## Background
Builders of legged and humanoid robots buy their joints as finished units and fit them into their own limbs. They need a geared robot joint servo module: motor, reducer, angle sensing and driver in one body, between a limb's frame and the link that it moves. It sells at a middle price. Buyers compare torque, mass and length first.

## Goals
- 30 N m rated and 90 N m in short bursts, at a rated speed of 60 rpm.
- Carry 10 kg at 0.3 m from the output face, in any direction, including a load that tilts the output.
- Know the output angle at power-up, without a homing move.
- No more than 15 arcmin of backlash at the output.
- No re-greasing, and no grease leaking out.

## Constraints
- 1,000 a year.
- Within 110 mm diameter and 80 mm length, everything included; at most 1.1 kg.
- The frame has eight M3 screws on a 75 mm circle. The output end passes through its 66 mm opening.
- The link has six M4 screws on a 30 mm circle. Torque must also pass by positive location, which the designer may place; the link will be bored to suit.
- Supply is 48 V DC, 240 W continuous. The harness ends in an XT30 power plug and a two-pin JST PH plug for CAN or RS485. The robot's cables run outside the joint.
- Indoor use at 0 to 40 °C, under the robot's covers, without water. The robot's own contactor cuts the supply in an emergency.
- The maker is a precision machining firm with turning, milling, gear cutting and grinding. It has regular suppliers for castings, mouldings, sheet metal, printed parts, heat treatment, coatings, bearings, windings and electronics.

**Design reasoning**

### What the limb asks of the joint
30 N m at 60 rpm is 188 W, so a 240 W supply leaves 52 W for all losses. Ten kilograms weigh 98 N. On a 0.3 m link they need 29 N m of drive. When the link stands out along the axis, the same load tilts the output instead. The output bearing's centre lies 9.5 mm behind the output face, so it sees 98 × 0.3095 = 30 N m.

### A small motor and a large ratio
A stock outer-rotor stator, 81 mm across and 8 mm long, gives 0.103 N m/A, or 0.72 N m at its rated 7 A. With 90% gear efficiency, 30 N m needs at least 46.2:1. At 80 rpm/V and 48 V the motor reaches 3,840 rpm unloaded, so 60 rpm allows at most 64:1. I take 48:1.

The alternative is a single 8:1 stage and a stronger motor. At 95% gear efficiency that motor needs about 3.9 N m, 5.5 times as much. The 110 mm limit allows a stator of about 92 mm, which would have to be some 34 mm long. Iron and copper would grow from 128 g to about 700 g, which the mass limit can't bear.

### Two planetary stages behind a 66 mm opening
One planetary stage of 48:1 with a 15-tooth sun needs a 705-tooth ring, 282 mm across at module 0.4. Two stages fit:

- First: 15, 45 and 105 teeth, module 0.4, 8:1.
- Second: 19, 38 and 95 teeth, module 0.5, 6:1.

The second ring is also the visible steel band, 63 mm across, and passes the frame's opening. The first carrier and second sun have no bearing. They float 0.3 mm to each side and centre between their planets, which share the load.

The second sun is the hardest-worked gear. It carries 5 N m over three meshes at 4.75 mm radius, 351 N each. On 10 mm of face this gives about 300 MPa at the root when rated, and three times that at peak. Suns and planets are therefore case-hardened 16MnCr5. Both rings are cut in 42CrMo4 bar already tempered to 30 HRC. No quench follows, so they stay round.

### Planet pins that drive the link
Each output planet loads its pin with 30 / (3 × 0.01425) = 702 N, and 2.1 kN at peak. A ball bearing small enough for the planet, such as a 624, holds about 0.5 kN. These planets run on needle cages in hardened 100Cr6 sleeves; the cages' static rating has still to be checked against the 2.1 kN. The first planets load their pins with about 140 N, and 420 N at peak, so they keep the 624.

The needles need hardened 5 mm pins. I make these 32 mm long, so that they pass through hub and flange and stand 3.2 mm proud. They are then the link's dowels, and torque reaches the link without relying on screw friction.

### One bearing against tilting
A double-row angular contact bearing, 40 × 52 × 10, carries the output. Two single-row 40 × 52 × 7 bearings would take 14 mm and need their preload set. I estimate its static tilting limit at about 100 N m, to be confirmed by the supplier. Both seats are steel, so they hold when warm. The inner ring is clamped between flange and output hub, which stand 0.2 mm apart, so neither is fitted to the bearing's width.

### Holding the reaction
At peak the second ring pushes back with 75 N m, the first with 13 N m. Two 3 mm dowels on a 57 mm circle can take the 75 N m alone at 1.3 kN each, about 100 MPa on the housing's aluminium. Six M2 screws hold the first ring by friction, estimated at 27 N m. Each frame screw sees 300 N sideways. At a friction of 0.15 that takes 2 kN of clamping per screw, so the buyer must state the screws' grade and tightening torque.

### A rotor that turns round the stator
The stator sits on a boss of the housing. The rotor is an aluminium cage with a pressed-on steel ring and 42 magnets, in one 12 × 21 × 7 double-row bearing inside the stator. The air gap is 0.35 mm, and the ring clears the case by 0.5 mm. The ring's wall is only 1.2 mm and will run near magnetic saturation, so the torque constant must be measured.

### Leads past the rotor
The rotor closes off the stator's rear. Three phase leads and two thermistor leads run under its rim and up a channel in a bulge of the case. They then run along the rear plate and through a slot to plugs on the board. A nylon guard separates them from the rotor on the climb and along the plate; under the rim they pass 1.8 mm in front of it, and about 1.3 mm from its edge where they turn up. No lead crosses a moving joint.

### Output angle from the rear
A sensor at the output would need wires past both gear stages. I put two magnetic sensors under the driver board instead. One reads the rotor. The other reads a 48-tooth wheel driven by 29 teeth on the rotor. The pair repeats after 48 rotor turns, one output turn, and any two of those turns differ by at least 7.5° at the wheel. The price is that the sensors don't see the reducer's backlash.

### Board and heat
The board stands 3 mm above the rear plate, with the XT30 and JST PH sockets in the cap's window. Six 100 V MOSFETs pass heat through a silicone pad into the cap. Above 55 V the bridge shorts the winding, which takes the braking energy.

### Making a thousand a year
A cast housing would still need every bore machined, so housing, rear plate, cap and retainer are cut from solid 6061-T6 and anodised. The housing's gear and bearing bores are turned in one chucking, which puts both stages and the rotor on one axis. The guard is printed in PA12.

### Assembly and service
Rotor bearing, first ring and stator go into the housing. The rotor is let down on a spindle against its magnets' pull. The reducer is built separately, greased with 4 g and clamped by the retainer's eight screws. Guard, rear plate, encoder gears, board and cap follow from the rear. Four M2 screws open the cap for access to the board.

### Check against the brief
- **Torque:** the motor gives 31 N m at 7 A and 93 N m at 21 A. Continuous heating is to be tested, and so is the peak, because the rotor ring runs near saturation. Peak is for short bursts because of the second sun; how many its teeth bear at about 900 MPa must be worked out before release. At 60 rpm, 90 N m is 565 W before losses. The inlet takes 12 A for seconds, or 576 W, so the full peak is missed at full speed. Before release the buyer must say whether it is needed there. Inlet and robot would then have to bear about 565 / 0.9 × 45 / 36 / 48 = 16 A in bursts, with the winding's 9 V drop at 21 A, and a test must show that 48 V is enough, as those 45 V leave out the winding's inductance.
- **Speed:** to be tested at rated load; 60 rpm needs 2,880 / 80 = 36 V of back-EMF, and about 39 V with the winding's drop, out of 48 V.
- **Payload:** to be tested. The 29 N m of drive leaves almost nothing of the rated torque for the link's own weight. The 30 N m of tilt stands against about 100 N m, once the supplier confirms the bearing's ratings.
- **Angle at power-up:** to be tested, with calibration.
- **Backlash:** tooth play gives 6.0 arcmin in the second stage and 1.9 from the first; planet bearings add nearly 4. Just under 12 with teeth as drawn, to be tested. The gear drawings still need tooth tolerances that fit in the 3 arcmin left.
- **Grease:** sealed bearings and a closed hub keep it in; life and leakage are to be tested.
- **Size:** met, 99.5 of 110 mm across the rear plate's screw heads and 72.2 of 80 mm long with dowels.
- **Mass:** estimated at 0.85 to 0.93 kg; to be weighed.
- **Frame, link and harness:** met in size, with eight M3 on 75 mm, six M4 on 30 mm and both sockets; the 63 mm nose passes the 66 mm opening. The frame screws' grip is open.
- **Supply:** 240 W is to be tested at rated load. Gears and winding bring the draw to 188.5 / 0.9 × 39 / 36 = 227 W; the losses in iron, bridge and board have still to be summed against the other 13 W.
- **Environment:** the electronics are unsealed at the window, which dry use under covers permits. The temperature range is to be tested.
- **Price and volume:** not costed; quotes for 1,000 a year must show whether a middle price is possible. No piece needs a dedicated mould or die-casting tool.

There is no brake, so a loaded joint can sink without power and hurt someone. Safety without power is missed. Before release the driver board must get a switch that shorts the winding whenever the supply is off, tested with 10 kg on the link, which should then sink at no more than about 3 V × 80 / 48 = 5 rpm. Its circuit has still to be worked out: it must close without any supply, carry up to 29 / 48 / 0.103 = 5.9 A for as long as the link sinks, bear the surge when it closes at 60 rpm, and find room on the board. There is no safety input either; the robot's contactor has that task. The model doesn't have the switch that shorts the winding yet, and it still has the 12 A inlet.

design.py (build123d, millimetres) builds the pieces and their assembly, and ends with product, the parts list, where each made piece names the folder of its shop programs. Part 1 of 2:

FILE: design.py
"""Geared robot joint module: 8108 outer-rotor motor, 48:1 two-stage planetary reducer, two encoders and driver."""

from math import acos, cos, degrees, hypot, pi, radians, sin, sqrt, tan

from build123d import *


# ---------------------------------------------------------------- fits and threads
LEAD = 0.3  # lead-in chamfer
BREAK = 0.2  # broken edge
PRESS = 0.02  # interference between two made pieces
SEAT = 0.01  # light press of a small bearing's ring, or of a dowel that only locates
M6_OVER = 0.008  # middle of a 4 mm dowel's m6 tolerance, which holds a bearing's inner ring
SLIP = 0.04  # play of a pilot
GLUE = 0.06  # bond gap, on diameter
BOND = 0.03  # play of a bearing's ring that is set in retaining compound
PITCH = {2: 0.4, 3: 0.5, 4: 0.7}  # ISO metric coarse
CLEAR = {2: 2.4, 3: 3.4, 4: 4.5}  # ISO 273 medium
DRILL_POINT = 140
CAP_SCREW = {2: (3.8, 2, 1.5), 3: (5.5, 3, 2.5), 4: (7, 4, 3)}  # ISO 4762: head, height, key
HEAD_KNURL = (36, 0.2, 0.4)  # on the rear plate's screws: grooves, their width, radius of the top edge
BUTTON_SCREW = (5.7, 1.65, 2)  # ISO 7380 M3: head, height, key
STATIONS, FIRST_STATION = 8, 22.5  # ribs, posts and retainer screws

# ---------------------------------------------------------------- bought bearings: bore, outside, width
MAIN_BEARING = (40, 52, 10)  # 3808-2RS, two rows of balls in angular contact; its seals close the gear room
HUB_BEARING = (12, 21, 7)  # 3801-2RS, of the same kind
PLANET_BEARING = (4, 13, 5)  # 624, with 0.02 to 0.028 of clearance because both rings sit tight
PILOT_BEARING = (3, 7, 3)  # 683
MAIN_SHOULDER_D, MAIN_LIP_D = 43.4, 49  # each touches one ring of the 3808
HUB_SHOULDER_D, HUB_LIP_D = 14.4, 18.6  # each touches one ring of the 3801
PLANET_SHOULDER_D, PLANET_LIP_D = 6.2, 11.4  # each touches one ring of a 624
PILOT_SHOULDER_D, PILOT_LIP_D = 4.2, 5.6  # each touches one ring of the 683
MAIN_JOURNAL_D, MAIN_SEAT_D = MAIN_BEARING[0] - SEAT, MAIN_BEARING[1] + 2 * SEAT  # both in steel, so that they hold when warm
HUB_JOURNAL_D, HUB_SEAT_D = HUB_BEARING[0] - BOND, HUB_BEARING[1] + BOND
PLANET_SEAT_D = PLANET_BEARING[1] - SEAT
WHEEL_JOURNAL_D, WHEEL_SEAT_D = PILOT_BEARING[0] - BOND, PILOT_BEARING[1] + BOND
SHAFT_RING = (11.4, 14, 1)  # snap ring SW 12: groove, outside, thickness
BORE_RING = (18.3, 21.8, 1.2)  # snap ring SB 21: inside, groove, thickness
RING_PLAY = 0.06  # of a snap ring in its groove
CLAMP_GAP = 0.2  # between flange and output hub, so that they clamp the inner ring at any width that it may have
NIP = 0.03  # of the retainer's lip on the outer ring

# ---------------------------------------------------------------- gearing: (1 + 105/15) x (1 + 95/19) = 48
PRESSURE_ANGLE, ROOT_ROUND, PLANETS = 20, 0.3, 3
FIRST_THINNING, THINNING, RING_THINNING = 0.02, 0.01, 0.02  # of each tooth of first stage, output stage and rings: under 12 arcmin at the output in all
FIRST_MODULE, FIRST_SUN_TEETH, FIRST_PLANET_TEETH, FIRST_RING_TEETH = 0.4, 15, 45, 105
SHIFT = 0.25  # the first sun is shifted out, its planets and ring in
MODULE, SECOND_SUN_TEETH, OUTPUT_PLANET_TEETH, RING_TEETH = 0.5, 19, 38, 95
FIRST_ORBIT = FIRST_MODULE * (FIRST_SUN_TEETH + FIRST_PLANET_TEETH) / 2
OUTPUT_ORBIT = MODULE * (SECOND_SUN_TEETH + OUTPUT_PLANET_TEETH) / 2  # the planets' pins are also the output dowels
FIRST_RATIO = 1 + FIRST_RING_TEETH / FIRST_SUN_TEETH
SECOND_RATIO = 1 + RING_TEETH / SECOND_SUN_TEETH
OUTPUT_NEEDLES = (5, 8, 10)  # needle cage: pin, bore, planet's width
TRACK_D = 11  # the needles run in a sleeve of through-hardened bearing steel, as the teeth's case is too thin for them
NEEDLE_PLAY = 0.03  # on that sleeve's bore; pressing it into its planet takes a third, and the pin's m6 another
TRACK_BORE = OUTPUT_NEEDLES[1] + NEEDLE_PLAY
FIRST_PIN_L, FIRST_PIN_SUNK, OUTPUT_PIN_L = 8, 3.5, 32  # each pin stops on the floor of its hole
FIRST_PIN_HOLE, OUTPUT_PIN_HOLE, DOWEL_HOLE = PLANET_BEARING[0] - PRESS, OUTPUT_NEEDLES[0] - PRESS, OUTPUT_NEEDLES[0] - SEAT  # undersize dowel reamers
FIRST_VENT_D, OUTPUT_VENT_D = 2, 3  # through those floors, for the air and for a punch
PIN_EDGE = 0.5  # their chamfer, which lies in the unreamed end of the hole
PLANET_LIP, PLANET_HUB_D = 0.5, 15  # of the first planets
SHIM_T, END_PLAY = 0.2, 0.05  # at each side of a planet
PLANET_GAP = SHIM_T + END_PLAY
OUTPUT_ANGLE = 36.5  # of the first dowel

# ---------------------------------------------------------------- flange
DOWEL_PROUD, FLANGE_PROUD = 3.2, 1
FLANGE_D, FLANGE_EDGE = 42.4, 0.5
FLANGE_RIM, FLANGE_T = 4.5, 7.3
RECESS_D, RECESS_DEPTH = 15.5, 6
FLANGE_PCD, FLANGE_THREADS, FLANGE_THREAD = 30, 6, 4
FLANGE_BORE_D, FLANGE_BORE_DEPTH = 7.5, 4.3
FLANGE_SCREW_L = 20
RELIEF = 0.4  # under the free ring of a bearing

# ---------------------------------------------------------------- retainer and ring gear
RING_D, RING_L = 63, 14.7
RETAINER_T, RETAINER_EDGE, RETAINER_BORE = 6.3, 1, 43.2
RETAINER_LIP = FLANGE_RIM - FLANGE_PROUD + NIP
RETAINER_PLAY = 0.1  # round the outer ring, which centres the retainer; the ring gear alone seats the bearing
RETAINER_PCD, RETAINER_POCKET = 57, (6.4, 2, 36)  # open counterbore: diameter, depth, half flare
RETAINER_HOLE, RETAINER_SCREW_L = 3.2, 25  # ISO 273 fine
RING_SEAT = FLANGE_RIM - FLANGE_PROUD + MAIN_BEARING[2] - RETAINER_T
RING_RELIEF, RING_SPIGOT_D, RING_SPIGOT_L, RING_ROOT = 8.4, 51, 5, 0.5
RING_BORE, FIRST_RING_BORE = 46.7, 41.2  # tips of the inner teeth
FIRST_RING_W, FIRST_RING_PCD, FIRST_RING_SCREWS, FIRST_RING_SCREW_L = 5.8, 47, 6, 6  # screwed to the web from the motor's side
LOCK_PIN_D, LOCK_PIN_L, LOCK_PIN_SUNK, LOCK_PIN_DRILLED = 3, 10, 5, 7
LOCK_PIN_HOLE = LOCK_PIN_D - PRESS

# ---------------------------------------------------------------- housing
NECK_D, NECK_H, NECK_FILLET = 63.6, 11.7, 3.2
POST_PCD, POST_REACH, POST_W, POST_TIP, POST_FLANK, POST_CORNER = 75, 40.5, 7.4, 4, 25, 0.6
POST_TAP, NECK_TAP, RIB_TAP = (3, 7, 9), (3, 7, 9), (3, 8, 10)  # thread, its depth, depth drilled
CASE_D, CASE_H = 91, 23
RIB_PCD, RIB_D, RIB_FILLET = 94, 5.2, 3.2
BULGE_X, BULGE_W, BULGE_FLANK, BULGE_CORNER = 48.5, 10.8, 25, 2
CASE_BORE, FRONT_WALL = 88.2, 2
PLATE_SEAT_D, PLATE_SEAT_L, PLATE_PLAY = 88.4, 3, 0.1
CHANNEL_FROM, CHANNEL_X, CHANNEL_W, CHANNEL_CORNER = 32, 47.2, 9, 2.6  # the leads' way past the rotor
TROUGH = 0.6  # its depth in the floor, under thermistor and leads
GROOVE_D, GROOVE_L, GROOVE_X = 2, 16, 45.6  # one at each side of the channel takes the lead guard
GEAR_ROOM, WEB_T = 18.1, 2
BOSS_BORE, BOSS_SHOULDER_D = 55, 62.4
BEARING_HUB_D, HUB_SUNK, HUB_LIP = 26, 2.1, 0.6  # the rotor's bearing lies so far behind the gear room
STATOR_SEAT = 17  # from the posts' face
KEY_D, KEY_R = 5.2, 31.6  # round groove that clocks the stator
HOUSING_H = NECK_H + CASE_H
CHANNEL_FLOOR = NECK_H + FRONT_WALL - TROUGH
HUB_TOP = GEAR_ROOM + HUB_SUNK + HUB_BEARING[2] + HUB_LIP
GROOVES = [(GROOVE_X, side * CHANNEL_W / 2) for side in (-1, 1)]

# ---------------------------------------------------------------- motor
STATOR_D, STATOR_BORE, STACK, SLOTS = 81, 60, 8, 36
YOKE_D, TOOTH_W, SHOE_W, SHOE_T = 65, 2.4, 5.4, 1
COIL_W, COIL_FROM, COIL_TO, END_TURN, LINK_WIRE, SLOT_LINER = 5.4, 32.8, 39, 2.4, 1.2, 0.1
AIR_GAP, POLES, MAGNET_T, MAGNET_ARC = 0.35, 42, 1.5, 7
MAGNET_D = STATOR_D + 2 * AIR_GAP + 2 * MAGNET_T
ROTOR_BORE = MAGNET_D + GLUE
ROTOR_D, ROTOR_SKIRT, ROTOR_EDGE, ROTOR_NECK_D, ROTOR_SEAT_D = 87.2, 0.3, 0.6, 86, 84
CAGE_NOSE, CAGE_SHOULDER, CAGE_DISC_T = 1.9, 1, 1.6
CAGE_RIM_BORE, CAGE_LIP = 82, 0.7
NOTCH_W, FINGER_L, NOTCH_PLAY = 5.2, 1.5, 0.1  # the rim ends in a comb that spaces the magnets
SPOKES, SPOKE_W, WINDOW_FROM, WINDOW_TO, WINDOW_CORNER = 6, 6, 13, 39, 3.5
STUB_D, STUB_FLAT, STUB_COLLAR_D = 8, 3.7, 10
SHANK_D, SHANK_L, SHANK_DRILLED = 5, 10, 12  # the first sun in the cage
WARM_PRESS = 0.08  # of ring and pinion on the cage, which expands at another rate
SHANK_KNURL, RIM_KNURL, STUB_KNURL = (0.6, 3.6), (0.6, 1.6), (0.6, 2.4)  # from and to, measured from each seat's shoulder
THERMISTOR = (3, 1.6, 0.9)

# ---------------------------------------------------------------- output hub and carriers
OUTPUT_JOURNAL_L, OUTPUT_COLLAR = FLANGE_RIM + MAIN_BEARING[2] - FLANGE_T - CLAMP_GAP, 1.4
OUTPUT_HUB_L = OUTPUT_JOURNAL_L + OUTPUT_COLLAR
OUTPUT_POCKET, SUN_RECESS = (19, 5.5), (12, 0.8)  # in the hub's front and back: diameter, depth
CARRIER_D, CARRIER_T, CARRIER_BORE = MAIN_SHOULDER_D, 3.4, 14.2
PILLAR_FROM, PILLAR_TIP, PILLAR_FLANK, PILLAR_TAP = 10, 3, 25, (4, 9.5, 11)
CARRIER_FLOOR = OUTPUT_NEEDLES[2] + 2 * PLANET_GAP
CARRIER_H = CARRIER_FLOOR + CARRIER_T
# The first carrier and the second sun have no bearing: they centre themselves between their planets, which so share the load.
FLOAT, END_FLOAT = 0.3, 0.2  # their room to each side and to each end
SPIDER_HUB_D = CARRIER_BORE - 2 * FLOAT
SPIDER_SUNK, SPIDER_FACE, SPIDER_T, SPIDER_BOSS, SPIDER_CORNER = 3.1, 3.6, 3.5, 0.8, 4.2  # the first carrier; its hub is sunk in the output carrier
SPIDER_BACK = SPIDER_FACE + SPIDER_T
SPIDER_H = SPIDER_BACK + SPIDER_BOSS
SPLINE_D, SPLINE_BORE = 9.5, 8.5  # the second sun's teeth, turned down
PIP_D, PIP_H = 2, 0.3  # at both ends of the second sun; they stop it on the output hub and on the first sun

# ---------------------------------------------------------------- rear plate and cap
PLATE_T, EAR_HOLE, EAR_SCREW_L = 1.3, 3.2, 8
EAR_SCREWS = (FIRST_STATION, -FIRST_STATION, 180 - FIRST_STATION, 180 + FIRST_STATION)
PLATE_RIM_D, PLATE_RIM_BORE, PLATE_RIM_H, PLATE_RIM_GAP = PLATE_SEAT_D - PLATE_PLAY, 85.6, 2.5, 13
CAP_SPIGOT_D, CAP_SPIGOT_H = 55, 1
CAP_NUT_D, CAP_NUT_H = 5, PLATE_RIM_H  # bosses under the cap screws
WELL_D, WELL_FLOOR, WELL_PAD_D, WELL_PAD_H = 21.4, 0.1, 24, 1  # for the encoder wheel
PINION_WELL_D, WELL_FILLET = 14, 2
WHEEL_BOSS_D, WHEEL_BOSS_H, WHEEL_LIP, WHEEL_RECESS_D = 12, 4.3, 0.7, 9.6
SLOT_AT, SLOT_SIZE, SLOT_CORNER, SLOT_EDGE = (20.2, 5), (6, 19), 2.6, 0.4  # passes the motor plug
TAIL_RELIEF, CONVERTER_RELIEF, RELIEF_CORNER = (7, 5, 1.3), (6.4, 7, 1), 2.2  # under the bus socket's tails and the 12 V converter: length, width, depth
GUARD_SCREW_AT, GUARD_SCREW_POCKET = (13.4, -1), (4.2, 1.2)  # counterbore: diameter, depth
BOARD_BOSS_D, BOARD_SCREW_L = 4.4, 5
SMALL_THREAD = 2  # of the screws of cap, board, lead guard and first ring
BOARD_SCREWS = ((14.5, -14.5), (8, 21), (-8, 21), (-14.5, -14.5))
CAP_D, CAP_H, CAP_ROOF, CAP_EDGE = 58, 11, 1.3, 1
CAP_PCD, CAP_SCREWS, FIRST_CAP_SCREW = 53.5, 4, 45
CAP_POCKET, CAP_POCKET_EDGE = (4.4, 2.1, 50), 0.6  # open counterbore: diameter, depth, half flare
CAP_BOSS_D, CAP_FILLET, CAP_PLAY, CAP_SCREW_L = 6, 2.2, 0.1, 12
OPENING_W, ROOF_FLAT, ROOF_EDGE = 31.6, 25.5, 0.5

# ---------------------------------------------------------------- encoders: the pair of readings repeats after 48 rotor turns
ENCODER_MODULE, PINION_TEETH, WHEEL_TEETH, ENCODER_THINNING = 0.4, 29, 48, 0.03
PINION_SHIFT = -0.2  # the pinion is cut small: it swells on its stub, and the wheel comes nearer by the rear plate's play
WHEEL_X = -ENCODER_MODULE * (PINION_TEETH + WHEEL_TEETH) / 2
ENCODER_FACE_W, PINION_L, PINION_HUB_D, WHEEL_HUB_D = 1.7, 4.5, 10.4, 8.6
SENSOR_MAGNET, SENSOR_POCKET_D, SENSOR_GAP, SENSOR_CHIP = (4, 2), 4.05, 1, (3, 3, 0.9)
WHEEL_CUP = (7, 1.6)  # the wheel is of soft steel, and this cup keeps its magnet's field from the rotor's sensor

# ---------------------------------------------------------------- driver board
BOARD_D, BOARD_T, BOARD_RISE = 50.6, 1.2, 3
TAB_W, TAB_Y, BOARD_CORNER = 22.8, 26.1, 1.2
BOARD_NOTCH_D, BOARD_HOLE, LEAD_NOTCH = 7.2, 2.2, (17.8, -4.5)
SOCKET_H, SOCKET_L, SOCKET_WALL, SOCKET_DEPTH, SOCKET_KEY = 5.2, 9, 0.6, 6.5, 1.3  # Amass XT30PW and MR30PW
LEG_BACK, LEG_D, LEG_HOLE, LEG_PROUD, PEG_BACK, PEG_D, PEG_HOLE = 13.1, 1.6, 1.9, 1, 3.1, 0.8, 1
POWER_AT, POWER_W, POWER_PINS, POWER_PEGS = (4.3, -25.7), 10, (-2.5, 2.5), (-5.5, 5.5)  # XT30PW-M
PHASE_AT, PHASE_W, PHASE_PINS, PHASE_PEGS = (9, 9), 11.5, (-3.5, 0, 3.5), (-6.5, 6.5)  # MR30PW-M
CONTACT_D, PLUG_L = 2, 6
BUS_AT, BUS_SIZE, BUS_PINS, BUS_BACK, BUS_HOLE = (-6.4, -25.8), (5.9, 6, 4.8), (-1, 1), 6.25, 0.75  # JST S2B-PH-K
BUS_PIN, BUS_PIN_Z, BUS_TAIL = 0.5, 2.9, 3.4
NTC_AT, NTC_SIZE, NTC_PINS, NTC_PLUG_L = (14, -2.2), (4, 4.25, 2.9), (-0.5, 0.5), 2  # JST SM02B-SRSS
MOSFET, MOSFET_X, MOSFET_Y, MOSFET_PITCH, MOSFETS = (3.3, 3.3, 1), -11.5, 2, 4.2, 6
CONVERTER_AT = (14.6, -7.6)  # the tallest part under the board
PAD_SIZE, PAD_SQUEEZE, PAD_CORNER, PAD_RIM, PAD_SUNK = (4.5, 25.5, 2), 0.4, 1.6, 1, 0.5
PHASE_WIRE, NTC_WIRE, LEAD_BEND, LEAD_RISE_X = 1.6, 0.7, 4.8, 20
PHASE_LANES, NTC_LANES = (-0.9, 0.8, 2.5), (-3.3, -2.5)  # across the channel
LEAD_X = CHANNEL_X - 1
POWER_MOUTH, BUS_MOUTH = Location(POWER_AT), Location(BUS_AT)
PHASE_MOUTH, NTC_MOUTH = Location(PHASE_AT, 90), Location(NTC_AT, 90)
BUS_TAILS_AT = (BUS_AT[0], BUS_AT[1] + BUS_BACK)
BOARD_RELIEFS = ((BUS_TAILS_AT, TAIL_RELIEF), (CONVERTER_AT, CONVERTER_RELIEF))

# ---------------------------------------------------------------- lead guard: a cover in the channel and a tray under the rear plate shut the leads off from the rotor
GUARD_WALL, GUARD_PLAY, GUARD_LEG = 0.9, 0.2, 10.6
GUARD_W, BEAD_D = CHANNEL_W - 2 * GUARD_PLAY, GROOVE_D - 1.5 * GUARD_PLAY
GUARD_BEND, GUARD_X = LEAD_BEND - (PHASE_WIRE + GUARD_PLAY) / 2, LEAD_X - LEAD_BEND  # its radius under the leads, and where that starts
TRAY_X, TRAY_KNEE, TRAY_Y, TRAY_MOUTH, TRAY_CORNER = 16.4, 29, 15.2, 43.2, 2
GUARD_BOSS_D, GUARD_INSERT = 7, (3, 4)  # heat-set insert M2: outside, length

# ---------------------------------------------------------------- heights in the product, from the dowels' ends
Z_FLANGE = DOWEL_PROUD
Z_RETAINER = Z_FLANGE + FLANGE_PROUD
Z_RING = Z_RETAINER + RETAINER_T
Z_HOUSING = Z_RING + RING_L
Z_PLATE = Z_HOUSING + HOUSING_H
Z_CAP = Z_PLATE + PLATE_T
Z_BOARD = Z_CAP + BOARD_RISE
Z_PARTS = Z_BOARD + BOARD_T
Z_MAIN_BEARING = Z_FLANGE + FLANGE_RIM
Z_OUTPUT_HUB = Z_FLANGE + FLANGE_T + CLAMP_GAP
Z_CARRIER = Z_OUTPUT_HUB + OUTPUT_HUB_L
Z_SECOND_SUN = Z_CARRIER - SUN_RECESS[1] + END_FLOAT
Z_SPIDER = Z_CARRIER + CARRIER_H - SPIDER_SUNK
Z_FIRST_SUN = Z_SPIDER + SPIDER_BACK + PIP_H + END_FLOAT
Z_ROTOR_BEARING = Z_HOUSING + GEAR_ROOM + HUB_SUNK
Z_CAGE = Z_ROTOR_BEARING - CAGE_NOSE
Z_STATOR = Z_HOUSING + STATOR_SEAT
Z_LEADS = Z_HOUSING + CHANNEL_FLOOR + TROUGH / 3 + PHASE_WIRE / 2
Z_TRAY_LEADS = Z_PARTS + SOCKET_H / 2 - 2 * LEAD_BEND
Z_SENSOR_FACE = Z_BOARD - SENSOR_CHIP[2] - SENSOR_GAP
Z_WHEEL = Z_PLATE - WHEEL_BOSS_H + WHEEL_LIP

# ---------------------------------------------------------------- lengths that follow from the heights
CAGE_JOURNAL = CAGE_NOSE + HUB_BEARING[2]
CAGE_DISC = CAGE_JOURNAL + CAGE_SHOULDER
CAGE_BACK = CAGE_DISC + CAGE_DISC_T
CAGE_FINGERS, CAGE_NOTCH = Z_STATOR + STACK - FINGER_L - Z_CAGE, Z_STATOR + STACK + NOTCH_PLAY - Z_CAGE
CAGE_H = Z_SENSOR_FACE - Z_CAGE
MAGNET_STOP = ROTOR_SKIRT + STACK
ROTOR_L = Z_CAGE + CAGE_BACK - CAGE_LIP - Z_STATOR + ROTOR_SKIRT
FIRST_SUN_W = Z_CAGE - Z_FIRST_SUN
SECOND_SUN_TO = Z_SPIDER - Z_SECOND_SUN
SECOND_SUN_L = SECOND_SUN_TO + SPIDER_BACK
OUTPUT_PIN_SUNK = OUTPUT_PIN_L - Z_CARRIER - CARRIER_FLOOR
GUARD_AXIS = Z_TRAY_LEADS - LEAD_BEND - Z_PLATE  # of the leads' bend, from the rear plate's underside
WHEEL_H = Z_SENSOR_FACE - Z_WHEEL
WHEEL_SEAT_TOP = Z_WHEEL + PILOT_BEARING[2] - Z_PLATE
SPIGOT_TOP, BOARD_BOSS_TOP = PLATE_T + CAP_SPIGOT_H, PLATE_T + BOARD_RISE
CAP_CEILING = CAP_H - CAP_ROOF
HEAT_RIB = BOARD_RISE + BOARD_T + MOSFET[2] + PAD_SIZE[2] - PAD_SQUEEZE
MOSFET_YS = [MOSFET_Y + MOSFET_PITCH * (k - (MOSFETS - 1) / 2) for k in range(MOSFETS)]

ON_FLOOR = (Align.CENTER, Align.CENTER, Align.MIN)
FROM_MOUTH = (Align.CENTER, Align.MIN, Align.MIN)


def polar(r, angle):
    return r * cos(radians(angle)), r * sin(radians(angle))


def circle_of(pcd, count, first=0):
    return [polar(pcd / 2, first + 360 * k / count) for k in range(count)]


def tip_d(module, teeth, shift=0):
    return module * (teeth + 2 + 2 * shift)


def point_depth(d):
    return d / 2 / tan(radians(DRILL_POINT / 2))


# ---------------------------------------------------------------- turned profiles: (diameter, z) or (diameter, z, chamfer), from the front
FLANGE_OUTSIDE = [(FLANGE_D, 0, FLANGE_EDGE), (FLANGE_D, FLANGE_RIM), (MAIN_BEARING[0] - SLIP, FLANGE_RIM), (MAIN_BEARING[0] - SLIP, FLANGE_T, LEAD)]
FLANGE_RECESS = [(RECESS_D, 0, LEAD), (RECESS_D, RECESS_DEPTH), (0, RECESS_DEPTH)]
OUTPUT_HUB_OUTSIDE = [(MAIN_JOURNAL_D, 0, LEAD), (MAIN_JOURNAL_D, OUTPUT_JOURNAL_L), (MAIN_SHOULDER_D, OUTPUT_JOURNAL_L), (MAIN_SHOULDER_D, OUTPUT_HUB_L, BREAK)]
OUTPUT_HUB_FRONT = [(OUTPUT_POCKET[0], 0, BREAK), OUTPUT_POCKET, (0, OUTPUT_POCKET[1])]
OUTPUT_HUB_BACK = [(SUN_RECESS[0], OUTPUT_HUB_L), (SUN_RECESS[0], OUTPUT_HUB_L - SUN_RECESS[1]), (0, OUTPUT_HUB_L - SUN_RECESS[1])]
RETAINER_OUTSIDE = [(RING_D, 0, RETAINER_EDGE), (RING_D, RETAINER_T, BREAK)]
RETAINER_INSIDE = [(RETAINER_BORE, 0, BREAK), (RETAINER_BORE, RETAINER_LIP - RELIEF), (MAIN_LIP_D, RETAINER_LIP - RELIEF), (MAIN_LIP_D, RETAINER_LIP),
                   (MAIN_BEARING[1] + RETAINER_PLAY, RETAINER_LIP), (MAIN_BEARING[1] + RETAINER_PLAY, RETAINER_T, LEAD)]
RING_OUTSIDE = [(RING_D, 0, BREAK), (RING_D, RING_L, BREAK), (RING_SPIGOT_D - SLIP, RING_L, RING_ROOT), (RING_SPIGOT_D - SLIP, RING_L + RING_SPIGOT_L, LEAD)]
RING_INSIDE = [(MAIN_SEAT_D, 0, LEAD), (MAIN_SEAT_D, RING_SEAT), (MAIN_LIP_D, RING_SEAT), (MAIN_LIP_D, RING_RELIEF), (RING_BORE, RING_RELIEF, LEAD),
               (RING_BORE, RING_L + RING_SPIGOT_L)]
FIRST_RING_OUTSIDE = [(RING_SPIGOT_D - SLIP, 0, LEAD), (RING_SPIGOT_D - SLIP, FIRST_RING_W, LEAD)]
FIRST_RING_INSIDE = [(FIRST_RING_BORE, 0, LEAD), (FIRST_RING_BORE, FIRST_RING_W)]
BORE_GROOVE = (GEAR_ROOM + HUB_SUNK - BORE_RING[2] - RING_PLAY, GEAR_ROOM + HUB_SUNK)
HOUSING_BORE = [(RING_SPIGOT_D, 0, 2 * LEAD), (RING_SPIGOT_D, GEAR_ROOM), (HUB_SEAT_D, GEAR_ROOM, LEAD), (HUB_SEAT_D, HUB_TOP - HUB_LIP),
                (HUB_LIP_D, HUB_TOP - HUB_LIP), (HUB_LIP_D, HUB_TOP, BREAK)]
MOTOR_ROOM = [(BEARING_HUB_D, HUB_TOP), (BEARING_HUB_D, GEAR_ROOM + WEB_T), (BOSS_BORE, GEAR_ROOM + WEB_T), (BOSS_BORE, STATOR_SEAT + STACK),
              (STATOR_BORE - GLUE, STATOR_SEAT + STACK, LEAD), (STATOR_BORE - GLUE, STATOR_SEAT), (BOSS_SHOULDER_D, STATOR_SEAT), (BOSS_SHOULDER_D, NECK_H + FRONT_WALL),
              (CASE_BORE, NECK_H + FRONT_WALL), (CASE_BORE, HOUSING_H - PLATE_SEAT_L), (PLATE_SEAT_D, HOUSING_H - PLATE_SEAT_L), (PLATE_SEAT_D, HOUSING_H, LEAD)]
CARRIER_OUTSIDE = [(CARRIER_D, 0, BREAK), (CARRIER_D, CARRIER_H, LEAD)]
CARRIER_INSIDE = [(2 * PILLAR_FROM, 0, BREAK), (2 * PILLAR_FROM, CARRIER_FLOOR), (CARRIER_BORE, CARRIER_FLOOR), (CARRIER_BORE, CARRIER_H, LEAD)]
SPIDER_D = 2 * (FIRST_ORBIT + SPIDER_CORNER)
SPIDER_HUB = [(SPIDER_HUB_D, 0, LEAD), (SPIDER_HUB_D, SPIDER_FACE)]
SPIDER_INSIDE = [(SPLINE_BORE, 0, LEAD), (SPLINE_BORE, SPIDER_BACK)]
FIRST_SUN_D = tip_d(FIRST_MODULE, FIRST_SUN_TEETH, SHIFT)
FIRST_SUN_OUTSIDE = [(FIRST_SUN_D, 0, LEAD), (FIRST_SUN_D, FIRST_SUN_W), (SHANK_D + PRESS, FIRST_SUN_W), (SHANK_D + PRESS, FIRST_SUN_W + SHANK_L, LEAD)]
SECOND_SUN_D = tip_d(MODULE, SECOND_SUN_TEETH)
SECOND_SUN_OUTSIDE = [(PIP_D, 0), (PIP_D, PIP_H), (SECOND_SUN_D, PIP_H, LEAD), (SECOND_SUN_D, SECOND_SUN_TO), (SPLINE_D + PRESS, SECOND_SUN_TO),
                      (SPLINE_D + PRESS, SECOND_SUN_L, LEAD), (PIP_D, SECOND_SUN_L), (PIP_D, SECOND_SUN_L + PIP_H)]
FIRST_PLANET_D, FIRST_PLANET_L = tip_d(FIRST_MODULE, FIRST_PLANET_TEETH, -SHIFT), PLANET_LIP + PLANET_BEARING[2]
FIRST_PLANET_OUTSIDE = [(PLANET_HUB_D, 0), (PLANET_HUB_D, PLANET_LIP), (FIRST_PLANET_D, PLANET_LIP, LEAD), (FIRST_PLANET_D, FIRST_PLANET_L, LEAD)]
FIRST_PLANET_INSIDE = [(PLANET_LIP_D, 0), (PLANET_LIP_D, PLANET_LIP), (PLANET_SEAT_D, PLANET_LIP), (PLANET_SEAT_D, FIRST_PLANET_L, LEAD)]
OUTPUT_PLANET_D = tip_d(MODULE, OUTPUT_PLANET_TEETH)
OUTPUT_PLANET_OUTSIDE = [(OUTPUT_PLANET_D, 0, LEAD), (OUTPUT_PLANET_D, OUTPUT_NEEDLES[2], LEAD)]
OUTPUT_PLANET_INSIDE = [(TRACK_D, 0, LEAD), (TRACK_D, OUTPUT_NEEDLES[2], LEAD)]
TRACK_OUTSIDE = [(TRACK_D + PRESS, 0, LEAD), (TRACK_D + PRESS, OUTPUT_NEEDLES[2], LEAD)]
TRACK_INSIDE = [(TRACK_BORE, 0, BREAK), (TRACK_BORE, OUTPUT_NEEDLES[2], BREAK)]
SHAFT_GROOVE = (CAGE_NOSE - SHAFT_RING[2] - RING_PLAY, CAGE_NOSE)
CAGE_HUB = [(HUB_JOURNAL_D, 0, LEAD), (HUB_JOURNAL_D, CAGE_JOURNAL), (HUB_SHOULDER_D, CAGE_JOURNAL), (HUB_SHOULDER_D, CAGE_DISC)]
CAGE_RECESS = [(CAGE_RIM_BORE, CAGE_DISC), (CAGE_RIM_BORE, CAGE_FINGERS)]
CAGE_OUTSIDE = [(ROTOR_SEAT_D + WARM_PRESS, CAGE_FINGERS, LEAD), (ROTOR_SEAT_D + WARM_PRESS, CAGE_BACK - CAGE_LIP), (ROTOR_NECK_D, CAGE_BACK - CAGE_LIP), (ROTOR_NECK_D, CAGE_BACK, BREAK)]
CAGE_STUB = [(STUB_COLLAR_D, CAGE_BACK), (STUB_COLLAR_D, CAGE_H - PINION_L), (STUB_D + WARM_PRESS, CAGE_H - PINION_L), (STUB_D + WARM_PRESS, CAGE_H, LEAD)]
CAGE_MAGNET = [(SENSOR_POCKET_D, CAGE_H, BREAK), (SENSOR_POCKET_D, CAGE_H - SENSOR_MAGNET[1]), (0, CAGE_H - SENSOR_MAGNET[1])]
ROTOR_OUTSIDE = [(ROTOR_D, 0, ROTOR_EDGE), (ROTOR_D, MAGNET_STOP + ROTOR_SKIRT), (ROTOR_NECK_D, MAGNET_STOP + ROTOR_SKIRT + 1), (ROTOR_NECK_D, ROTOR_L)]
ROTOR_INSIDE = [(ROTOR_BORE, 0, BREAK), (ROTOR_BORE, MAGNET_STOP), (ROTOR_SEAT_D, MAGNET_STOP), (ROTOR_SEAT_D, ROTOR_L, LEAD)]
PINION_D = tip_d(ENCODER_MODULE, PINION_TEETH, PINION_SHIFT)
PINION_OUTSIDE = [(PINION_HUB_D, 0), (PINION_HUB_D, PINION_L - ENCODER_FACE_W), (PINION_D, PINION_L - ENCODER_FACE_W), (PINION_D, PINION_L)]
WHEEL_D = tip_d(ENCODER_MODULE, WHEEL_TEETH)
WHEEL_OUTSIDE = [(WHEEL_JOURNAL_D, 0, LEAD), (WHEEL_JOURNAL_D, PILOT_BEARING[2]), (PILOT_SHOULDER_D, PILOT_BEARING[2]), (PILOT_SHOULDER_D, PILOT_BEARING[2] + SHIM_T),
                 (WHEEL_HUB_D, PILOT_BEARING[2] + SHIM_T), (WHEEL_HUB_D, WHEEL_H - ENCODER_FACE_W), (WHEEL_D, WHEEL_H - ENCODER_FACE_W), (WHEEL_D, WHEEL_H)]
WHEEL_MAGNET = [(WHEEL_CUP[0], WHEEL_H, BREAK), (WHEEL_CUP[0], WHEEL_H - WHEEL_CUP[1]), (SENSOR_POCKET_D, WHEEL_H - WHEEL_CUP[1]),
                (SENSOR_POCKET_D, WHEEL_H - SENSOR_MAGNET[1]), (0, WHEEL_H - SENSOR_MAGNET[1])]


def chamfered(corners):
    """The (radius, z) points of a profile, with its chamfers cut."""
    points, out = [(c[0] / 2, c[1]) for c in corners], []
    for k, (corner, (r, z)) in enumerate(zip(corners, points)):
        if len(corner) < 3:
            out.append((r, z))
            continue
        for r1, z1 in (points[k - 1], points[(k + 1) % len(points)]):
            share = corner[2] / hypot(r1 - r, z1 - z)
            out.append((r + (r1 - r) * share, z + (z1 - z) * share))
    return out


def half_section(corners):
    """A closed profile in the XZ plane, to be revolved about Z."""
    with BuildSketch(Plane.XZ) as sketch:
        Polygon(*chamfered(corners), align=None)
    return sketch.sketch


def ring_section(bore, outside, z0, z1):
    return half_section([(bore, z0), (outside, z0), (outside, z1), (bore, z1)])


def blind_hole(d, depth, drill_d, drilled, lead=LEAD):
    """What a spot drill, a drill and a tap or reamer take out, from z = 0 upward."""
    with BuildPart() as hole:
        revolve(half_section([(0, 0), (d + 2 * lead, 0), (d, lead), (d, depth), (drill_d, depth), (drill_d, drilled), (0, drilled + point_depth(drill_d))]), Axis.Z)
    return hole.part


def tapped_hole(d, depth, drilled):
    return blind_hole(d, depth, d - PITCH[d], drilled, lead=0.1)


def pin_seat(d, depth, vent_d, through):
    """A flat-bottomed hole that stops a pin, from z = 0 upward, with a vent through its floor."""
    drill_d, reamed = round(d - 0.1, 1), depth - PIN_EDGE
    with BuildPart() as seat:
        revolve(half_section([(0, 0), (d + 2 * BREAK, 0), (d, BREAK), (d, reamed), (drill_d, reamed), (drill_d, depth), (vent_d, depth), (vent_d, through), (0, through)]), Axis.Z)
    return seat.part


def downward(z):
    """A plane at height z that looks down."""
    return Plane((0, 0, z), x_dir=(1, 0, 0), z_dir=(0, 0, -1))


def flank_points(module, teeth, shift, thinning, root_d, top_d):
    """(radius, half angle of the tooth) at the foot, middle and top of an involute flank."""
    alpha = radians(PRESSURE_ANGLE)
    base = module * teeth / 2 * cos(alpha)
    at_base = (module * (pi / 2 + 2 * shift * tan(alpha)) - thinning) / (module * teeth) + tan(alpha) - alpha
    low, high = (tan(acos(base / max(base, d / 2))) for d in (root_d, top_d))
    rolls = (low, sqrt((low * low + high * high) / 2), high)
    return [(base * hypot(1, t), degrees(at_base - t + acos(1 / hypot(1, t)))) for t in rolls]


def gear_outline(module, teeth, shift, thinning, root_d=None, top_d=None):
    """Involute teeth with round roots, one tooth on +x. The tips stand a little over the blank, which trims them."""
    root_d = root_d or module * (teeth - 2.5 + 2 * shift)
    flank = flank_points(module, teeth, shift, thinning, root_d + 2 * ROOT_ROUND * module, top_d or tip_d(module, teeth, shift + 0.1))
    (foot_r, foot), (top_r, top), step = flank[0], flank[-1], 360 / teeth
    with BuildSketch() as outline:
        with BuildLine():
            for k in range(teeth):
                for side in (-1, 1):
                    ThreePointArc(*[polar(r, k * step + side * half) for r, half in flank])
                RadiusArc(polar(top_r, k * step - top), polar(top_r, k * step + top), -top_r)
                ThreePointArc(polar(foot_r, k * step + foot), polar(root_d / 2, (k + 0.5) * step), polar(foot_r, (k + 1) * step - foot))
        make_face()
    return outline.sketch


# The gaps of inner teeth, as gear_outline takes them
RING_SPACES = (MODULE, RING_TEETH, 0, -RING_THINNING, RING_BORE - MODULE, tip_d(MODULE, RING_TEETH, 0.25))
FIRST_RING_SPACES = (FIRST_MODULE, FIRST_RING_TEETH, -SHIFT, -RING_THINNING, FIRST_RING_BORE - FIRST_MODULE, tip_d(FIRST_MODULE, FIRST_RING_TEETH, 0.25 - SHIFT))
SPLINE_SPACES = (MODULE, SECOND_SUN_TEETH, 0, THINNING, SPLINE_BORE - MODULE, SPLINE_D)


def corners_at(sketch, radius):
    """Where other shapes cross a circle about the origin."""
    return sketch.vertices().filter_by(lambda v: abs(hypot(v.X, v.Y) - radius) < 0.001 and abs(v.Y) > 0.001)


def wedge(tip_x, tip_w, flank, root_x):
    """Corners of a wedge that is tip_w wide at tip_x and widens toward root_x."""
    root_w = tip_w + 2 * abs(tip_x - root_x) * tan(radians(flank))
    corners = [(root_x, -root_w / 2), (tip_x, -tip_w / 2), (tip_x, tip_w / 2), (root_x, root_w / 2)]
    return corners if tip_x > root_x else corners[::-1]


def case_outline():
    """The motor case with its ribs and bulge; the rear plate has the same."""
    with BuildSketch() as outline:
        Circle(CASE_D / 2)
        with PolarLocations(RIB_PCD / 2, STATIONS, FIRST_STATION):
            Circle(RIB_D / 2)
        Polygon(*wedge(BULGE_X, BULGE_W, BULGE_FLANK, CASE_BORE / 2), align=None)
        fillet(corners_at(outline, CASE_D / 2), RIB_FILLET)
        fillet(outline.vertices().filter_by_position(Axis.X, BULGE_X - 0.001, BULGE_X + 0.001), BULGE_CORNER)
    return outline.sketch


def neck_outline():
    """The neck with its posts, which stand out square and then taper."""
    with BuildSketch() as post:
        Polygon(*wedge(POST_REACH, POST_TIP, POST_FLANK, RETAINER_PCD / 2), align=None)
        Rectangle(CASE_D, POST_W, mode=Mode.INTERSECT)
        fillet(post.vertices().sort_by(Axis.X)[2:], POST_CORNER)
    with BuildSketch() as outline:
        Circle(NECK_D / 2)
        with PolarLocations(0, STATIONS, FIRST_STATION):
            add(post.sketch)
        fillet(corners_at(outline, NECK_D / 2), NECK_FILLET)
    return outline.sketch


def open_pocket(d, flare):
    """A counterbore that opens toward +x, so that it leaves no feather edge at the rim."""
    with BuildSketch() as pocket:
        Circle(d / 2)
        Polygon((0, 0), polar(d, -flare), polar(d, flare), align=None)
    return pocket.sketch


def cap_room(play):
    """The cap's inside between its four bosses; less the play, the spigot that enters it."""
    with BuildSketch() as room:
        Circle((CAP_SPIGOT_D + CAP_PLAY) / 2 - play)
        with PolarLocations(CAP_PCD / 2, CAP_SCREWS, FIRST_CAP_SCREW):
            Circle(CAP_BOSS_D / 2 + 4 * play, mode=Mode.SUBTRACT)
        fillet(corners_at(room, (CAP_SPIGOT_D + CAP_PLAY) / 2 - play), CAP_FILLET)
    return room.sketch


def gear_well():
    with BuildSketch() as well:
        Circle(PINION_WELL_D / 2)
        with Locations((WHEEL_X, 0)):
            Circle(WELL_D / 2)
        fillet(corners_at(well, PINION_WELL_D / 2), WELL_FILLET)
    return well.sketch


def pillars():
    """Three wedges between the output planets; the turned blank trims their ends."""
    with BuildSketch() as wedges:
        with PolarLocations(0, PLANETS, 180 / PLANETS):
            Polygon(*wedge(PILLAR_FROM - 1, PILLAR_TIP, PILLAR_FLANK, CARRIER_D / 2 + LEAD), align=None)
    return wedges.sketch


def spider_outline():
    """A triangle with round corners about the first planets' pins."""
    with BuildSketch() as outline:
        RegularPolygon(FIRST_ORBIT + 2 * SPIDER_CORNER, PLANETS)
        fillet(outline.vertices(), SPIDER_CORNER)
    return outline.sketch


def cage_window():
    """The opening between two spokes, centred on +x."""
    with BuildSketch() as window:
        Circle(WINDOW_TO)
        Circle(WINDOW_FROM, mode=Mode.SUBTRACT)
        apex = SPOKE_W / 2 / sin(pi / SPOKES)
        Polygon((apex, 0), *[(apex + x, y) for x, y in (polar(ROTOR_D, -180 / SPOKES), polar(ROTOR_D, 180 / SPOKES))], align=None, mode=Mode.INTERSECT)
        fillet(window.vertices(), WINDOW_CORNER)
    return window.sketch


def pinion_bore():
    with BuildSketch() as bore:
        Circle(STUB_D / 2)
        with Locations((STUB_FLAT, 0)):
            Rectangle(STUB_D, STUB_D, align=(Align.MIN, Align.CENTER), mode=Mode.SUBTRACT)
    return bore.sketch


def lead_channel():
    with BuildSketch() as channel:
        with Locations((CHANNEL_X, 0)):
            RectangleRounded(CHANNEL_X - CHANNEL_FROM, CHANNEL_W, CHANNEL_CORNER, align=(Align.MAX, Align.CENTER))
    return channel.sketch


def lead_slot():
    with BuildSketch() as slot:
        with Locations(SLOT_AT):
            RectangleRounded(*SLOT_SIZE, SLOT_CORNER)
    return slot.sketch


def board_relief(centre, length, width):
    with BuildSketch() as relief:
        with Locations(centre):
            RectangleRounded(length, width, RELIEF_CORNER)
    return relief.sketch


def tray_outline(inset):
    """The lead guard's tray, which widens from the channel to the rear plate's slot; inset by its wall, the room in it."""
    side = GUARD_W / 2 + GUARD_WALL
    with BuildSketch() as outline:
        Polygon((TRAY_X, -side), (CASE_D, -side), (CASE_D, side), (GUARD_X, side), (TRAY_KNEE, TRAY_Y), (TRAY_X, TRAY_Y), align=None)
        fillet(outline.vertices().filter_by_position(Axis.X, 0, GUARD_X), TRAY_CORNER)
        if inset:
            offset(amount=-inset)
        Rectangle(2 * TRAY_MOUTH, CASE_D, mode=Mode.INTERSECT)
    return outline.sketch


def board_outline():
    with BuildSketch() as outline:
        Circle(BOARD_D / 2)
        Rectangle(TAB_W, TAB_Y, align=(Align.CENTER, Align.MAX))
        with PolarLocations(CAP_PCD / 2, CAP_SCREWS, FIRST_CAP_SCREW):
            Circle(BOARD_NOTCH_D / 2, mode=Mode.SUBTRACT)
        with Locations(LEAD_NOTCH):
            Rectangle(BOARD_D, BOARD_D, align=Align.MIN, mode=Mode.SUBTRACT)
        fillet(outline.vertices(), BOARD_CORNER)
    return outline.sketch


def pad_outline(more):
    """The thermal pad in its place over the MOSFETs, so much larger all round."""
    with BuildSketch() as outline:
        with Locations((MOSFET_X, MOSFET_Y)):
            RectangleRounded(PAD_SIZE[0] + 2 * more, PAD_SIZE[1] + 2 * more, PAD_CORNER + more)
    return outline.sketch


def keyed_outline(width, height, key):
    """A plug's section across XZ, centred, with the two corners at -x cut off."""
    with BuildSketch(Plane.XZ) as outline:
        Rectangle(width, height)
        chamfer(outline.vertices().group_by(Axis.X)[0], key)
    return outline.sketch

# ---------------------------------------------------------------- made pieces
def make_housing():
    with BuildPart() as housing:
        extrude(neck_outline(), NECK_H)
        extrude(Plane.XY.offset(NECK_H) * case_outline(), CASE_H)
        chamfer([edge for level in housing.faces().filter_by(Plane.XY) for edge in level.outer_wire().edges()], BREAK)
        revolve(half_section([*HOUSING_BORE, *MOTOR_ROOM, (2 * CASE_D, HOUSING_H), (2 * CASE_D, 0)]), Axis.Z, mode=Mode.INTERSECT)
        revolve(ring_section(BORE_RING[0], BORE_RING[1], *BORE_GROOVE), Axis.Z, mode=Mode.SUBTRACT)
        extrude(Plane.XY.offset(CHANNEL_FLOOR) * lead_channel(), CASE_H, mode=Mode.SUBTRACT)
        with Locations(downward(HOUSING_H)), Locations(*GROOVES):
            add(blind_hole(GROOVE_D, GROOVE_L - 1, GROOVE_D, GROOVE_L), mode=Mode.SUBTRACT)
        with BuildSketch(Plane.XY.offset(STATOR_SEAT)):  # key groove
            with Locations((KEY_R, 0)):
                Circle(KEY_D / 2)
        extrude(amount=STACK, mode=Mode.SUBTRACT)
        with PolarLocations(POST_PCD / 2, STATIONS, FIRST_STATION):
            add(tapped_hole(*POST_TAP), mode=Mode.SUBTRACT)
        with PolarLocations(RETAINER_PCD / 2, STATIONS, FIRST_STATION):
            add(tapped_hole(*NECK_TAP), mode=Mode.SUBTRACT)
        with PolarLocations(RETAINER_PCD / 2, 2):
            add(blind_hole(LOCK_PIN_HOLE, LOCK_PIN_SUNK + 1, LOCK_PIN_D - 0.1, LOCK_PIN_DRILLED), mode=Mode.SUBTRACT)
        with PolarLocations(FIRST_RING_PCD / 2, FIRST_RING_SCREWS):
            Hole(CLEAR[SMALL_THREAD] / 2)
        with Locations(downward(HOUSING_H)), PolarLocations(RIB_PCD / 2, STATIONS, FIRST_STATION):
            add(tapped_hole(*RIB_TAP), mode=Mode.SUBTRACT)
    return housing.part


def make_rear_plate():
    with BuildPart() as plate:
        extrude(case_outline(), PLATE_T)
        chamfer(plate.edges().filter_by(Plane.XY), BREAK)
        extrude(Plane.XY.offset(PLATE_T) * cap_room(CAP_PLAY / 2), CAP_SPIGOT_H)
        revolve(half_section([(CAP_SPIGOT_D - 2 * LEAD, SPIGOT_TOP), (CAP_SPIGOT_D, SPIGOT_TOP - LEAD), (CAP_SPIGOT_D, SPIGOT_TOP)]), Axis.Z, mode=Mode.SUBTRACT)
        revolve(half_section([(PLATE_RIM_BORE, 0), (PLATE_RIM_BORE, -PLATE_RIM_H), (PLATE_RIM_D, -PLATE_RIM_H, LEAD), (PLATE_RIM_D, 0)]), Axis.Z)
        with BuildSketch():  # gap in the rim for the leads
            Rectangle(CASE_D, PLATE_RIM_GAP, align=(Align.MIN, Align.CENTER))
        extrude(amount=-PLATE_RIM_H, mode=Mode.SUBTRACT)
        with BuildSketch():
            with PolarLocations(CAP_PCD / 2, CAP_SCREWS, FIRST_CAP_SCREW):
                Circle(CAP_NUT_D / 2)
        extrude(amount=-CAP_NUT_H)
        for d, height in ((WELL_PAD_D, WELL_PAD_H), (WHEEL_BOSS_D, WHEEL_BOSS_H)):
            with BuildSketch():
                with Locations((WHEEL_X, 0)):
                    Circle(d / 2)
            extrude(amount=-height)
        with BuildSketch(Plane.XY.offset(PLATE_T)):
            with Locations(*BOARD_SCREWS):
                Circle(BOARD_BOSS_D / 2)
        extrude(amount=BOARD_RISE)
        extrude(Plane.XY.offset(WELL_FLOOR) * gear_well(), BOARD_BOSS_TOP, mode=Mode.SUBTRACT)
        extrude(lead_slot(), BOARD_BOSS_TOP, mode=Mode.SUBTRACT)
        chamfer(plate.edges(Select.LAST).filter_by(Plane.XY), SLOT_EDGE)  # spares the leads
        Hole(PINION_WELL_D / 2)
        with Locations((WHEEL_X, 0, WHEEL_SEAT_TOP)):
            Cylinder(WHEEL_RECESS_D / 2, PLATE_T, align=ON_FLOOR, mode=Mode.SUBTRACT)
            CounterBoreHole(PILOT_LIP_D / 2, WHEEL_SEAT_D / 2, PILOT_BEARING[2])
            CounterSinkHole(PILOT_LIP_D / 2, WHEEL_SEAT_D / 2 + LEAD, counter_sink_angle=90)
        for centre, (length, width, depth) in BOARD_RELIEFS:
            extrude(Plane.XY.offset(SPIGOT_TOP) * board_relief(centre, length, width), -depth, mode=Mode.SUBTRACT)
        with Locations((*GUARD_SCREW_AT, SPIGOT_TOP)):
            CounterBoreHole(CLEAR[SMALL_THREAD] / 2, GUARD_SCREW_POCKET[0] / 2, GUARD_SCREW_POCKET[1])
        with Locations((0, 0, PLATE_T)), PolarLocations(RIB_PCD / 2, STATIONS, FIRST_STATION):
            CounterSinkHole(EAR_HOLE / 2, EAR_HOLE / 2 + BREAK, counter_sink_angle=90)
        with Locations(*circle_of(CAP_PCD, CAP_SCREWS, FIRST_CAP_SCREW), *BOARD_SCREWS):
            Hole(SMALL_THREAD / 2)
    return plate.part


def make_cap():
    pocket_d, pocket_depth, flare = CAP_POCKET
    with BuildPart() as cap:
        revolve(half_section([(0, 0), (CAP_D, 0), (CAP_D, CAP_H, CAP_EDGE), (0, CAP_H)]), Axis.Z)
        extrude(cap_room(0), CAP_CEILING, mode=Mode.SUBTRACT)
        chamfer(cap.faces().sort_by(Axis.Z)[0].inner_wires()[0].edges(), LEAD)
        extrude(Plane.XY.offset(CAP_CEILING) * pad_outline(PAD_RIM), HEAT_RIB - PAD_SUNK - CAP_CEILING)  # takes the MOSFETs' heat
        extrude(Plane.XY.offset(HEAT_RIB) * pad_outline(CAP_PLAY), -PAD_SUNK, mode=Mode.SUBTRACT)
        with BuildSketch():  # connector window
            with Locations((0, -CAP_D / 2)):
                Rectangle(OPENING_W, CAP_D / 3)
        extrude(amount=CAP_CEILING, mode=Mode.SUBTRACT)
        with BuildSketch(Plane.YZ):  # the roof is cut back over the window
            Polygon((-CAP_D, CAP_CEILING), (-ROOF_FLAT, CAP_CEILING), (-ROOF_FLAT, CAP_H - ROOF_EDGE), (-ROOF_FLAT + ROOF_EDGE, CAP_H), (-CAP_D, CAP_H), align=None)
        extrude(amount=OPENING_W / 2, both=True, mode=Mode.SUBTRACT)
        with BuildSketch(Plane.XY.offset(CAP_H)):
            with PolarLocations(CAP_PCD / 2, CAP_SCREWS, FIRST_CAP_SCREW):
                add(open_pocket(pocket_d, flare))
        extrude(amount=-pocket_depth, mode=Mode.SUBTRACT)
        with Locations((0, 0, CAP_H)), PolarLocations(CAP_PCD / 2, CAP_SCREWS, FIRST_CAP_SCREW):
            CounterSinkHole(CLEAR[SMALL_THREAD] / 2, pocket_d / 2 + CAP_POCKET_EDGE, counter_sink_angle=90)
    return cap.part


def make_retainer():
    pocket_d, pocket_depth, flare = RETAINER_POCKET
    with BuildPart() as retainer:
        revolve(half_section(RETAINER_OUTSIDE + RETAINER_INSIDE[::-1]), Axis.Z)
        with BuildSketch():
            with PolarLocations(RETAINER_PCD / 2, STATIONS, FIRST_STATION):
                add(open_pocket(pocket_d, flare))
        extrude(amount=pocket_depth, mode=Mode.SUBTRACT)
        with Locations(downward(0)), PolarLocations(RETAINER_PCD / 2, STATIONS, FIRST_STATION):
            CounterSinkHole(RETAINER_HOLE / 2, pocket_d / 2 + BREAK, counter_sink_angle=90)
    return retainer.part


def make_ring_gear():
    with BuildPart() as ring:
        revolve(half_section(RING_OUTSIDE + RING_INSIDE[::-1]), Axis.Z)
        with PolarLocations(RETAINER_PCD / 2, STATIONS, FIRST_STATION):
            Hole(RETAINER_HOLE / 2)
        with PolarLocations(RETAINER_PCD / 2, 2):
            Hole((LOCK_PIN_D + SLIP) / 2)
        extrude(gear_outline(*RING_SPACES), RING_L + RING_SPIGOT_L, mode=Mode.SUBTRACT)
    return ring.part


def make_first_ring():
    with BuildPart() as ring:
        revolve(half_section(FIRST_RING_OUTSIDE + FIRST_RING_INSIDE[::-1]), Axis.Z)
        with PolarLocations(FIRST_RING_PCD / 2, FIRST_RING_SCREWS):
            Hole(SMALL_THREAD / 2)
        extrude(gear_outline(*FIRST_RING_SPACES), FIRST_RING_W, mode=Mode.SUBTRACT)
    return ring.part


def make_flange():
    with BuildPart() as flange:
        revolve(half_section([*FLANGE_OUTSIDE, (0, FLANGE_T), *FLANGE_RECESS[::-1]]), Axis.Z)
        with Locations(downward(0)):
            with PolarLocations(FLANGE_PCD / 2, FLANGE_THREADS, 180 / FLANGE_THREADS):
                CounterSinkHole(FLANGE_THREAD / 2, FLANGE_THREAD / 2 + LEAD, counter_sink_angle=90)
            with PolarLocations(OUTPUT_ORBIT, PLANETS):
                CounterSinkHole(DOWEL_HOLE / 2, DOWEL_HOLE / 2 + FLANGE_EDGE, counter_sink_angle=90)
            with PolarLocations(FLANGE_PCD / 2, PLANETS, 180 / PLANETS):
                CounterBoreHole(CLEAR[4] / 2, FLANGE_BORE_D / 2, FLANGE_BORE_DEPTH)
                CounterSinkHole(CLEAR[4] / 2, FLANGE_BORE_D / 2 + LEAD, counter_sink_angle=90)
    return flange.part


def make_output_hub():
    with BuildPart() as hub:
        revolve(half_section(OUTPUT_HUB_OUTSIDE + OUTPUT_HUB_BACK + OUTPUT_HUB_FRONT[::-1]), Axis.Z)
        with Locations((0, 0, OUTPUT_HUB_L)), PolarLocations(OUTPUT_ORBIT, PLANETS):
            CounterSinkHole(DOWEL_HOLE / 2, DOWEL_HOLE / 2 + BREAK, counter_sink_angle=90)
        with PolarLocations(FLANGE_PCD / 2, PLANETS, 180 / PLANETS):
            Hole(CLEAR[4] / 2)
    return hub.part


def make_output_carrier():
    with BuildPart() as carrier:
        revolve(half_section(CARRIER_OUTSIDE + CARRIER_INSIDE[::-1]), Axis.Z)
        with BuildSketch():  # room for the planets between three pillars
            Circle(CARRIER_D)
            add(pillars(), mode=Mode.SUBTRACT)
        extrude(amount=CARRIER_FLOOR, mode=Mode.SUBTRACT)
        with Locations((0, 0, CARRIER_FLOOR)), PolarLocations(OUTPUT_ORBIT, PLANETS):
            add(pin_seat(OUTPUT_PIN_HOLE, OUTPUT_PIN_SUNK, OUTPUT_VENT_D, CARRIER_T), mode=Mode.SUBTRACT)
        with PolarLocations(FLANGE_PCD / 2, PLANETS, 180 / PLANETS):
            add(tapped_hole(*PILLAR_TAP), mode=Mode.SUBTRACT)
    return carrier.part


def make_first_carrier():
    with BuildPart() as spider:
        revolve(half_section([*SPIDER_HUB, (SPIDER_D + 1, SPIDER_FACE), (SPIDER_D + 1, SPIDER_BACK), *SPIDER_INSIDE[::-1]]), Axis.Z)
        extrude(spider_outline(), SPIDER_BACK, mode=Mode.INTERSECT)
        with BuildSketch(Plane.XY.offset(SPIDER_BACK)):
            with PolarLocations(FIRST_ORBIT, PLANETS):
                Circle(PLANET_SHOULDER_D / 2)
        extrude(amount=SPIDER_BOSS)
        with Locations(downward(SPIDER_H)), PolarLocations(FIRST_ORBIT, PLANETS):
            add(pin_seat(FIRST_PIN_HOLE, FIRST_PIN_SUNK, FIRST_VENT_D, SPIDER_H), mode=Mode.SUBTRACT)
        extrude(gear_outline(*SPLINE_SPACES), SPIDER_H, mode=Mode.SUBTRACT)
    return spider.part


def make_first_sun():
    length = FIRST_SUN_W + SHANK_L
    with BuildPart() as sun:
        revolve(half_section([(0, 0), *FIRST_SUN_OUTSIDE, (0, length)]), Axis.Z)
        extrude(gear_outline(FIRST_MODULE, FIRST_SUN_TEETH, SHIFT, FIRST_THINNING), length, mode=Mode.INTERSECT)
    return sun.part


def make_second_sun():
    length = SECOND_SUN_L + PIP_H
    with BuildPart() as sun:
        revolve(half_section([(0, 0), *SECOND_SUN_OUTSIDE, (0, length)]), Axis.Z)
        extrude(gear_outline(MODULE, SECOND_SUN_TEETH, 0, THINNING), length, mode=Mode.INTERSECT)
    return sun.part


def make_first_planet():
    with BuildPart() as planet:
        revolve(half_section(FIRST_PLANET_OUTSIDE + FIRST_PLANET_INSIDE[::-1]), Axis.Z)
        extrude(gear_outline(FIRST_MODULE, FIRST_PLANET_TEETH, -SHIFT, FIRST_THINNING), FIRST_PLANET_L, mode=Mode.INTERSECT)
    return planet.part


def make_output_planet():
    with BuildPart() as planet:
        revolve(half_section(OUTPUT_PLANET_OUTSIDE + OUTPUT_PLANET_INSIDE[::-1]), Axis.Z)
        extrude(gear_outline(MODULE, OUTPUT_PLANET_TEETH, 0, THINNING), OUTPUT_NEEDLES[2], mode=Mode.INTERSECT)
    return planet.part


def make_needle_track():
    with BuildPart() as track:
        revolve(half_section(TRACK_OUTSIDE + TRACK_INSIDE[::-1]), Axis.Z)
    return track.part
